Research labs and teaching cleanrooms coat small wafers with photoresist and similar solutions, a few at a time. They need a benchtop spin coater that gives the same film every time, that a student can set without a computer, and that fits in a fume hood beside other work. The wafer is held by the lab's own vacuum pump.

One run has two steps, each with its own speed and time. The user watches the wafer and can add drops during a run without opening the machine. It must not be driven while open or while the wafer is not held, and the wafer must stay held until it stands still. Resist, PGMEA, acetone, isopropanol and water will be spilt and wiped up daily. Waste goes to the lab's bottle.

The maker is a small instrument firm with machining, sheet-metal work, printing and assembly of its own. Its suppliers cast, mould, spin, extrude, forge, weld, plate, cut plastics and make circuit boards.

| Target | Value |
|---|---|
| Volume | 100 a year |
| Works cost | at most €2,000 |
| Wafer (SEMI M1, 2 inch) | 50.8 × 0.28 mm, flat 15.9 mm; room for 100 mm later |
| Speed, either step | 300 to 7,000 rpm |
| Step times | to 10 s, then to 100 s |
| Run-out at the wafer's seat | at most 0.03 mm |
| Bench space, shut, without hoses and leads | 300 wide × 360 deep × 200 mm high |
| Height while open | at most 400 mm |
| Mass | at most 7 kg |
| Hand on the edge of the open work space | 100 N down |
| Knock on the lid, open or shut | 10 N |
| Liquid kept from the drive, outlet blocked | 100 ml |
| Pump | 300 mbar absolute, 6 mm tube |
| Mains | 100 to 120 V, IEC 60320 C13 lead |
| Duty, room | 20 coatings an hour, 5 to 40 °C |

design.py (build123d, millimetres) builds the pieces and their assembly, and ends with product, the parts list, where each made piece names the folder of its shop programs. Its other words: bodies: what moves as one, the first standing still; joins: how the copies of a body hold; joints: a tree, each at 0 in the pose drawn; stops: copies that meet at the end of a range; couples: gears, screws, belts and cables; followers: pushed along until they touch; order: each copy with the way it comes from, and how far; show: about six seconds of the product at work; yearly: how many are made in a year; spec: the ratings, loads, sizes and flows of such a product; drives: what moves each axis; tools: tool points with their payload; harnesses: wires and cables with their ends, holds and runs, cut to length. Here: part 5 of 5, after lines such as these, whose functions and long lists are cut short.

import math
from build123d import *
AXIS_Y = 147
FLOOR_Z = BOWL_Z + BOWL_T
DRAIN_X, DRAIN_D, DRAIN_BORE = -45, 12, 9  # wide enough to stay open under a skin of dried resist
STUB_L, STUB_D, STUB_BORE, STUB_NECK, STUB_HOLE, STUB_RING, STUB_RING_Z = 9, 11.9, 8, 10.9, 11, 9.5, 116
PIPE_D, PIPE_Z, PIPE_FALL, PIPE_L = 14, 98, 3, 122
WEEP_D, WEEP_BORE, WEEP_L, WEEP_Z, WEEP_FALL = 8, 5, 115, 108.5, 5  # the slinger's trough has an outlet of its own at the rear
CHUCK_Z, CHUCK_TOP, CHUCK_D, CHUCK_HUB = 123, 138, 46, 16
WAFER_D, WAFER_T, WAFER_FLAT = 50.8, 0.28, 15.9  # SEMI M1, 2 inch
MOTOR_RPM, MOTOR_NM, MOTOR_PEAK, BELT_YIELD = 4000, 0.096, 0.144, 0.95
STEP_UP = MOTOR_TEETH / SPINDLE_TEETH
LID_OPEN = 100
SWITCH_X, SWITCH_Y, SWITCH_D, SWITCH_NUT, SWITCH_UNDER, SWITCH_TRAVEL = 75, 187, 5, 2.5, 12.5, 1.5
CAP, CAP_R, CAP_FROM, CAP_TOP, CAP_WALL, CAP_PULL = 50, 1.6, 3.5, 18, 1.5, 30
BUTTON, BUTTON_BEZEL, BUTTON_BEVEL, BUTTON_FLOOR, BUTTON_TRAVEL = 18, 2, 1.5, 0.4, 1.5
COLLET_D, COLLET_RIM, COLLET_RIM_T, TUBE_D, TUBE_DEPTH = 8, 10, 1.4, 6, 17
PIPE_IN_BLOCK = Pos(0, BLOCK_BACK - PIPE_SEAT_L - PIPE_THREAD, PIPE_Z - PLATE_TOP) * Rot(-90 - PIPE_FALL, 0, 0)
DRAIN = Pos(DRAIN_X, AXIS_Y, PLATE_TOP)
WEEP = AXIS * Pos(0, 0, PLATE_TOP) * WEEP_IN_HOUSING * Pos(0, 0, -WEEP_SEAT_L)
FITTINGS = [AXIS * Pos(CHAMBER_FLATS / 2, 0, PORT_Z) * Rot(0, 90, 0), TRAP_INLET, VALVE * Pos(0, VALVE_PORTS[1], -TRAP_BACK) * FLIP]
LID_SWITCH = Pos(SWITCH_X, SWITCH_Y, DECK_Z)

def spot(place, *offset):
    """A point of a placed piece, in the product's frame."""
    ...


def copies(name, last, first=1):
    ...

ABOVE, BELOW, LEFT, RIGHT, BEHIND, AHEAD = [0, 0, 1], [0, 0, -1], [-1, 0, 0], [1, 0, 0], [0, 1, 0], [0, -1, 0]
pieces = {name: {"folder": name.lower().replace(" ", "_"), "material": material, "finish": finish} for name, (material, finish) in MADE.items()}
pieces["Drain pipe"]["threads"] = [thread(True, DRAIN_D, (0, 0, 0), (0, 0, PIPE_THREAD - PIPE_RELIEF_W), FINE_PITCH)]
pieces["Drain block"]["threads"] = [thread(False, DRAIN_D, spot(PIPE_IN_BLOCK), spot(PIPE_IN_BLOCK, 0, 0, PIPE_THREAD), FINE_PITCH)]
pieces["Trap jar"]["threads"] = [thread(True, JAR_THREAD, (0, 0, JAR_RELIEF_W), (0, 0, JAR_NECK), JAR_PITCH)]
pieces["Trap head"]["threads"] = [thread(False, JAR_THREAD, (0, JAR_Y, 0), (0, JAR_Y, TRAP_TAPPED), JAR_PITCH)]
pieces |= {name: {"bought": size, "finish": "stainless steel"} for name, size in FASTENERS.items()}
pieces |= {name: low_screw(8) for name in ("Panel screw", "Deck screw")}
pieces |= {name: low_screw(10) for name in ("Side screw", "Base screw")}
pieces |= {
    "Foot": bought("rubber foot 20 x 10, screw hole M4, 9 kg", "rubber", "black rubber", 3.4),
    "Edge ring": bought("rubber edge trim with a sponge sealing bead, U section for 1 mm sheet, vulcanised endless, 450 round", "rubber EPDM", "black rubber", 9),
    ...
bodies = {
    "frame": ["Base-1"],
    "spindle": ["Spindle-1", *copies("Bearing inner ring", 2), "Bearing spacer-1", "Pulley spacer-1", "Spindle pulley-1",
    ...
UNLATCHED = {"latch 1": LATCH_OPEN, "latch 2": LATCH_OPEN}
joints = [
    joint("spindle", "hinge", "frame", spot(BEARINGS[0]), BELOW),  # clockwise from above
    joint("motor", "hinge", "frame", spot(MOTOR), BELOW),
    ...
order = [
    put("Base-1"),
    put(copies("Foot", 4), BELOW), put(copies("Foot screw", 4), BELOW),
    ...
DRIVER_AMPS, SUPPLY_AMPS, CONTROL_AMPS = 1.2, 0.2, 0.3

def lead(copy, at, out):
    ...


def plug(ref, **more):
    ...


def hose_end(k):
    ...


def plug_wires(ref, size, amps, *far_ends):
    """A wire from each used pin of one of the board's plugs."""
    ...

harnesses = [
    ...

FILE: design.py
    {"name": "Lid switch lead", "after": "@rear",
     "ends": {"J2": plug("J2"), "switch": lead("Lid switch-1", spot(LID_SWITCH, 0, 0, -SWITCH_UNDER), BELOW)},
     "runs": [["switch", 150, [100, 150, 90], "J2"]],
     "wires": plug_wires("J2", "AWG26", CONTROL_AMPS, "switch.1", "switch.2")},
    {"name": "Vacuum hose", "after": "Chamber screw-4",
     "ends": {"chamber": hose_end(1), "trap": hose_end(2) | {"after": "@rear"}},
     "runs": [["chamber", 115, "trap"]],
     "cables": [{"kind": "PE hose 6x4", "d": TUBE_D, "from": "chamber", "to": "trap"}]},
]

product = {
    "name": "Benchtop two-step spin coater",
    "yearly": 100,
    "pieces": pieces,
    "bodies": bodies,
    "joins": [
        ["Protector stem-1", "Bowl-1", "weld"], ["Drain stub-1", "Bowl-1", "weld"],
        ["Slinger-1", "Spindle-1", "press"], *[[dowel, "Drive plate-1", "press"] for dowel in copies("Housing dowel", 2)],
        ["Chuck-1", "Spindle-1", "rests"],  # pushed onto the taper, keyed by the tang and drawn down by the vacuum
        ["Wafer-1", "Chuck-1", "rests"],  # held by the vacuum while it spins
        ["Seal case-1", "Vacuum chamber-1", "press"], ["Weep pipe-1", "Bearing housing-1", "press"],
        ["Knob insert-1", "Centre cover-1", "glue"],
        ["Driver window-1", "Driver faceplate-1", "glue"],  # it comes fixed in the bought driver's faceplate
        ["Mains inlet-1", "Rear panel-1", "snap"], ["Driver faceplate-1", "Driver case-1", "snap"], ["Circlip-1", "Bearing housing-1", "snap"],
        *[[f"Timer clamp-{k}", f"Timer case-{k}", "clamp"] for k in (1, 2)],
        *[[f"Timer socket-{k}", f"Timer case-{k}", "press"] for k in (1, 2)],  # plugged on: its spring contacts grip the pins
    ],
    "joints": joints,
    "stops": [{"joint": "lid", "at": 0, "between": ["Lid-1", "Bowl-1"]},
              {"joint": "lid", "at": LID_OPEN, "between": ["Hinge moving leaf-1", "Hinge fixed leaf-1"]}],
    "couples": [{"follows": "motor", "drive": "spindle", "between": ["Motor pulley-1", "Spindle pulley-1"], "belt": "Belt-1"}],
    "followers": [{"joint": "lid plunger", "between": ["Lid switch plunger-1", "Lid-1"], "toward": 1}],
    # The rated torque holds to 6000 rpm; at 8000 the motor's 30 W give three quarters of it
    "drives": [{"joint": "spindle", "by": ["Motor case-1", "Motor shaft-1"], "rated": MOTOR_NM * BELT_YIELD / STEP_UP,
                "peak": MOTOR_PEAK * BELT_YIELD / STEP_UP, "speed": MOTOR_RPM * STEP_UP * 6, "brake": False}],
    "tools": [{"on": "Chuck-1", "at": [0, AXIS_Y, CHUCK_TOP], "payload_kg": 0.02}],
    "order": order,
    "harnesses": harnesses,
    "show": [
        {"move": {"lid": 90, **UNLATCHED}, "seconds": 0.9},
        {"move": {"guard door": 100, "timer cover 1": CAP_PULL, "timer cover 2": CAP_PULL, "spindle": 180}, "seconds": 0.7},
        {"move": {"lid": 0, "timer dial 1": -60, "timer dial 2": 80}, "seconds": 0.9},
        {"move": {"speed dial": 180}, "seconds": 0.4},
        {"move": {"guard door": 0, "timer cover 1": 0, "timer cover 2": 0, "centre cover": 150}, "seconds": 0.7},
        {"move": {"latch 1": 0, "latch 2": 0, "centre cover": 0}, "seconds": 0.6},
        {"move": {"start": BUTTON_TRAVEL}, "seconds": 0.2},
        {"move": {"start": 0, "spindle": 540}, "seconds": 0.9, "steady": True},
        {"move": {"spindle": 2880}, "seconds": 1.4, "steady": True},
    ],
    "spec": {
        "grams": 6100,
        "volts": 100, "watts": 80, "rpm": MOTOR_RPM * STEP_UP, "wafer": WAFER_D, "mbar": 300, "range_c": [5, 40],
        "mates": [["Chuck-1", f"wafer chuck {WAFER_D}", [0, AXIS_Y, CHUCK_TOP], ABOVE]],
        "vacuum": ["Chuck-1", "Spindle-1", "Vacuum chamber-1", "Trap head-1", "Trap jar-1"],
        "wetted": ["Bowl-1", "Protector stem-1", "Chuck-1", "Drain stub-1", "Drain block-1", "Drain pipe-1", "Drain O-ring-1", "Pipe O-ring-1",
                   *copies("Bowl nut", 3), *copies("Bonded seal ring", 3), *copies("Bonded seal lip", 3), "Weep pipe-1", "Lip seal-1",
                   "Trap head-1", "Trap jar-1", "Jar O-ring-1"],  # stray drops also reach lid, slinger and trough
        "meets": ["photoresist", "PGMEA", "acetone", "isopropanol", "water"],
        "flows": [  # the vacuum is one line, joined by the hose, and its 0.7 bar are below the room's pressure
            {"of": "vacuum", "bar": 0.7, "in": [0, AXIS_Y, CHUCK_TOP - 1.5], "out": spot(FITTINGS[0], 0, 0, 1), "bore": 1},
            {"of": "vacuum", "bar": 0.7, "in": spot(FITTINGS[1], 0, 0, 1), "out": spot(FITTINGS[2], 0, 0, 1), "bore": 1},
            {"of": "waste solvent", "bar": 0, "in": [DRAIN_X, AXIS_Y, FLOOR_Z - STUB_BORE / 2], "out": spot(DRAIN * PIPE_IN_BLOCK, 0, 0, PIPE_L - DRAIN_BORE), "bore": 5},
            {"of": "waste solvent", "bar": 0, "in": spot(WEEP, 0, 0, -1), "out": spot(WEEP, 0, 0, WEEP_L - 2), "bore": 4},
        ],
    },
}
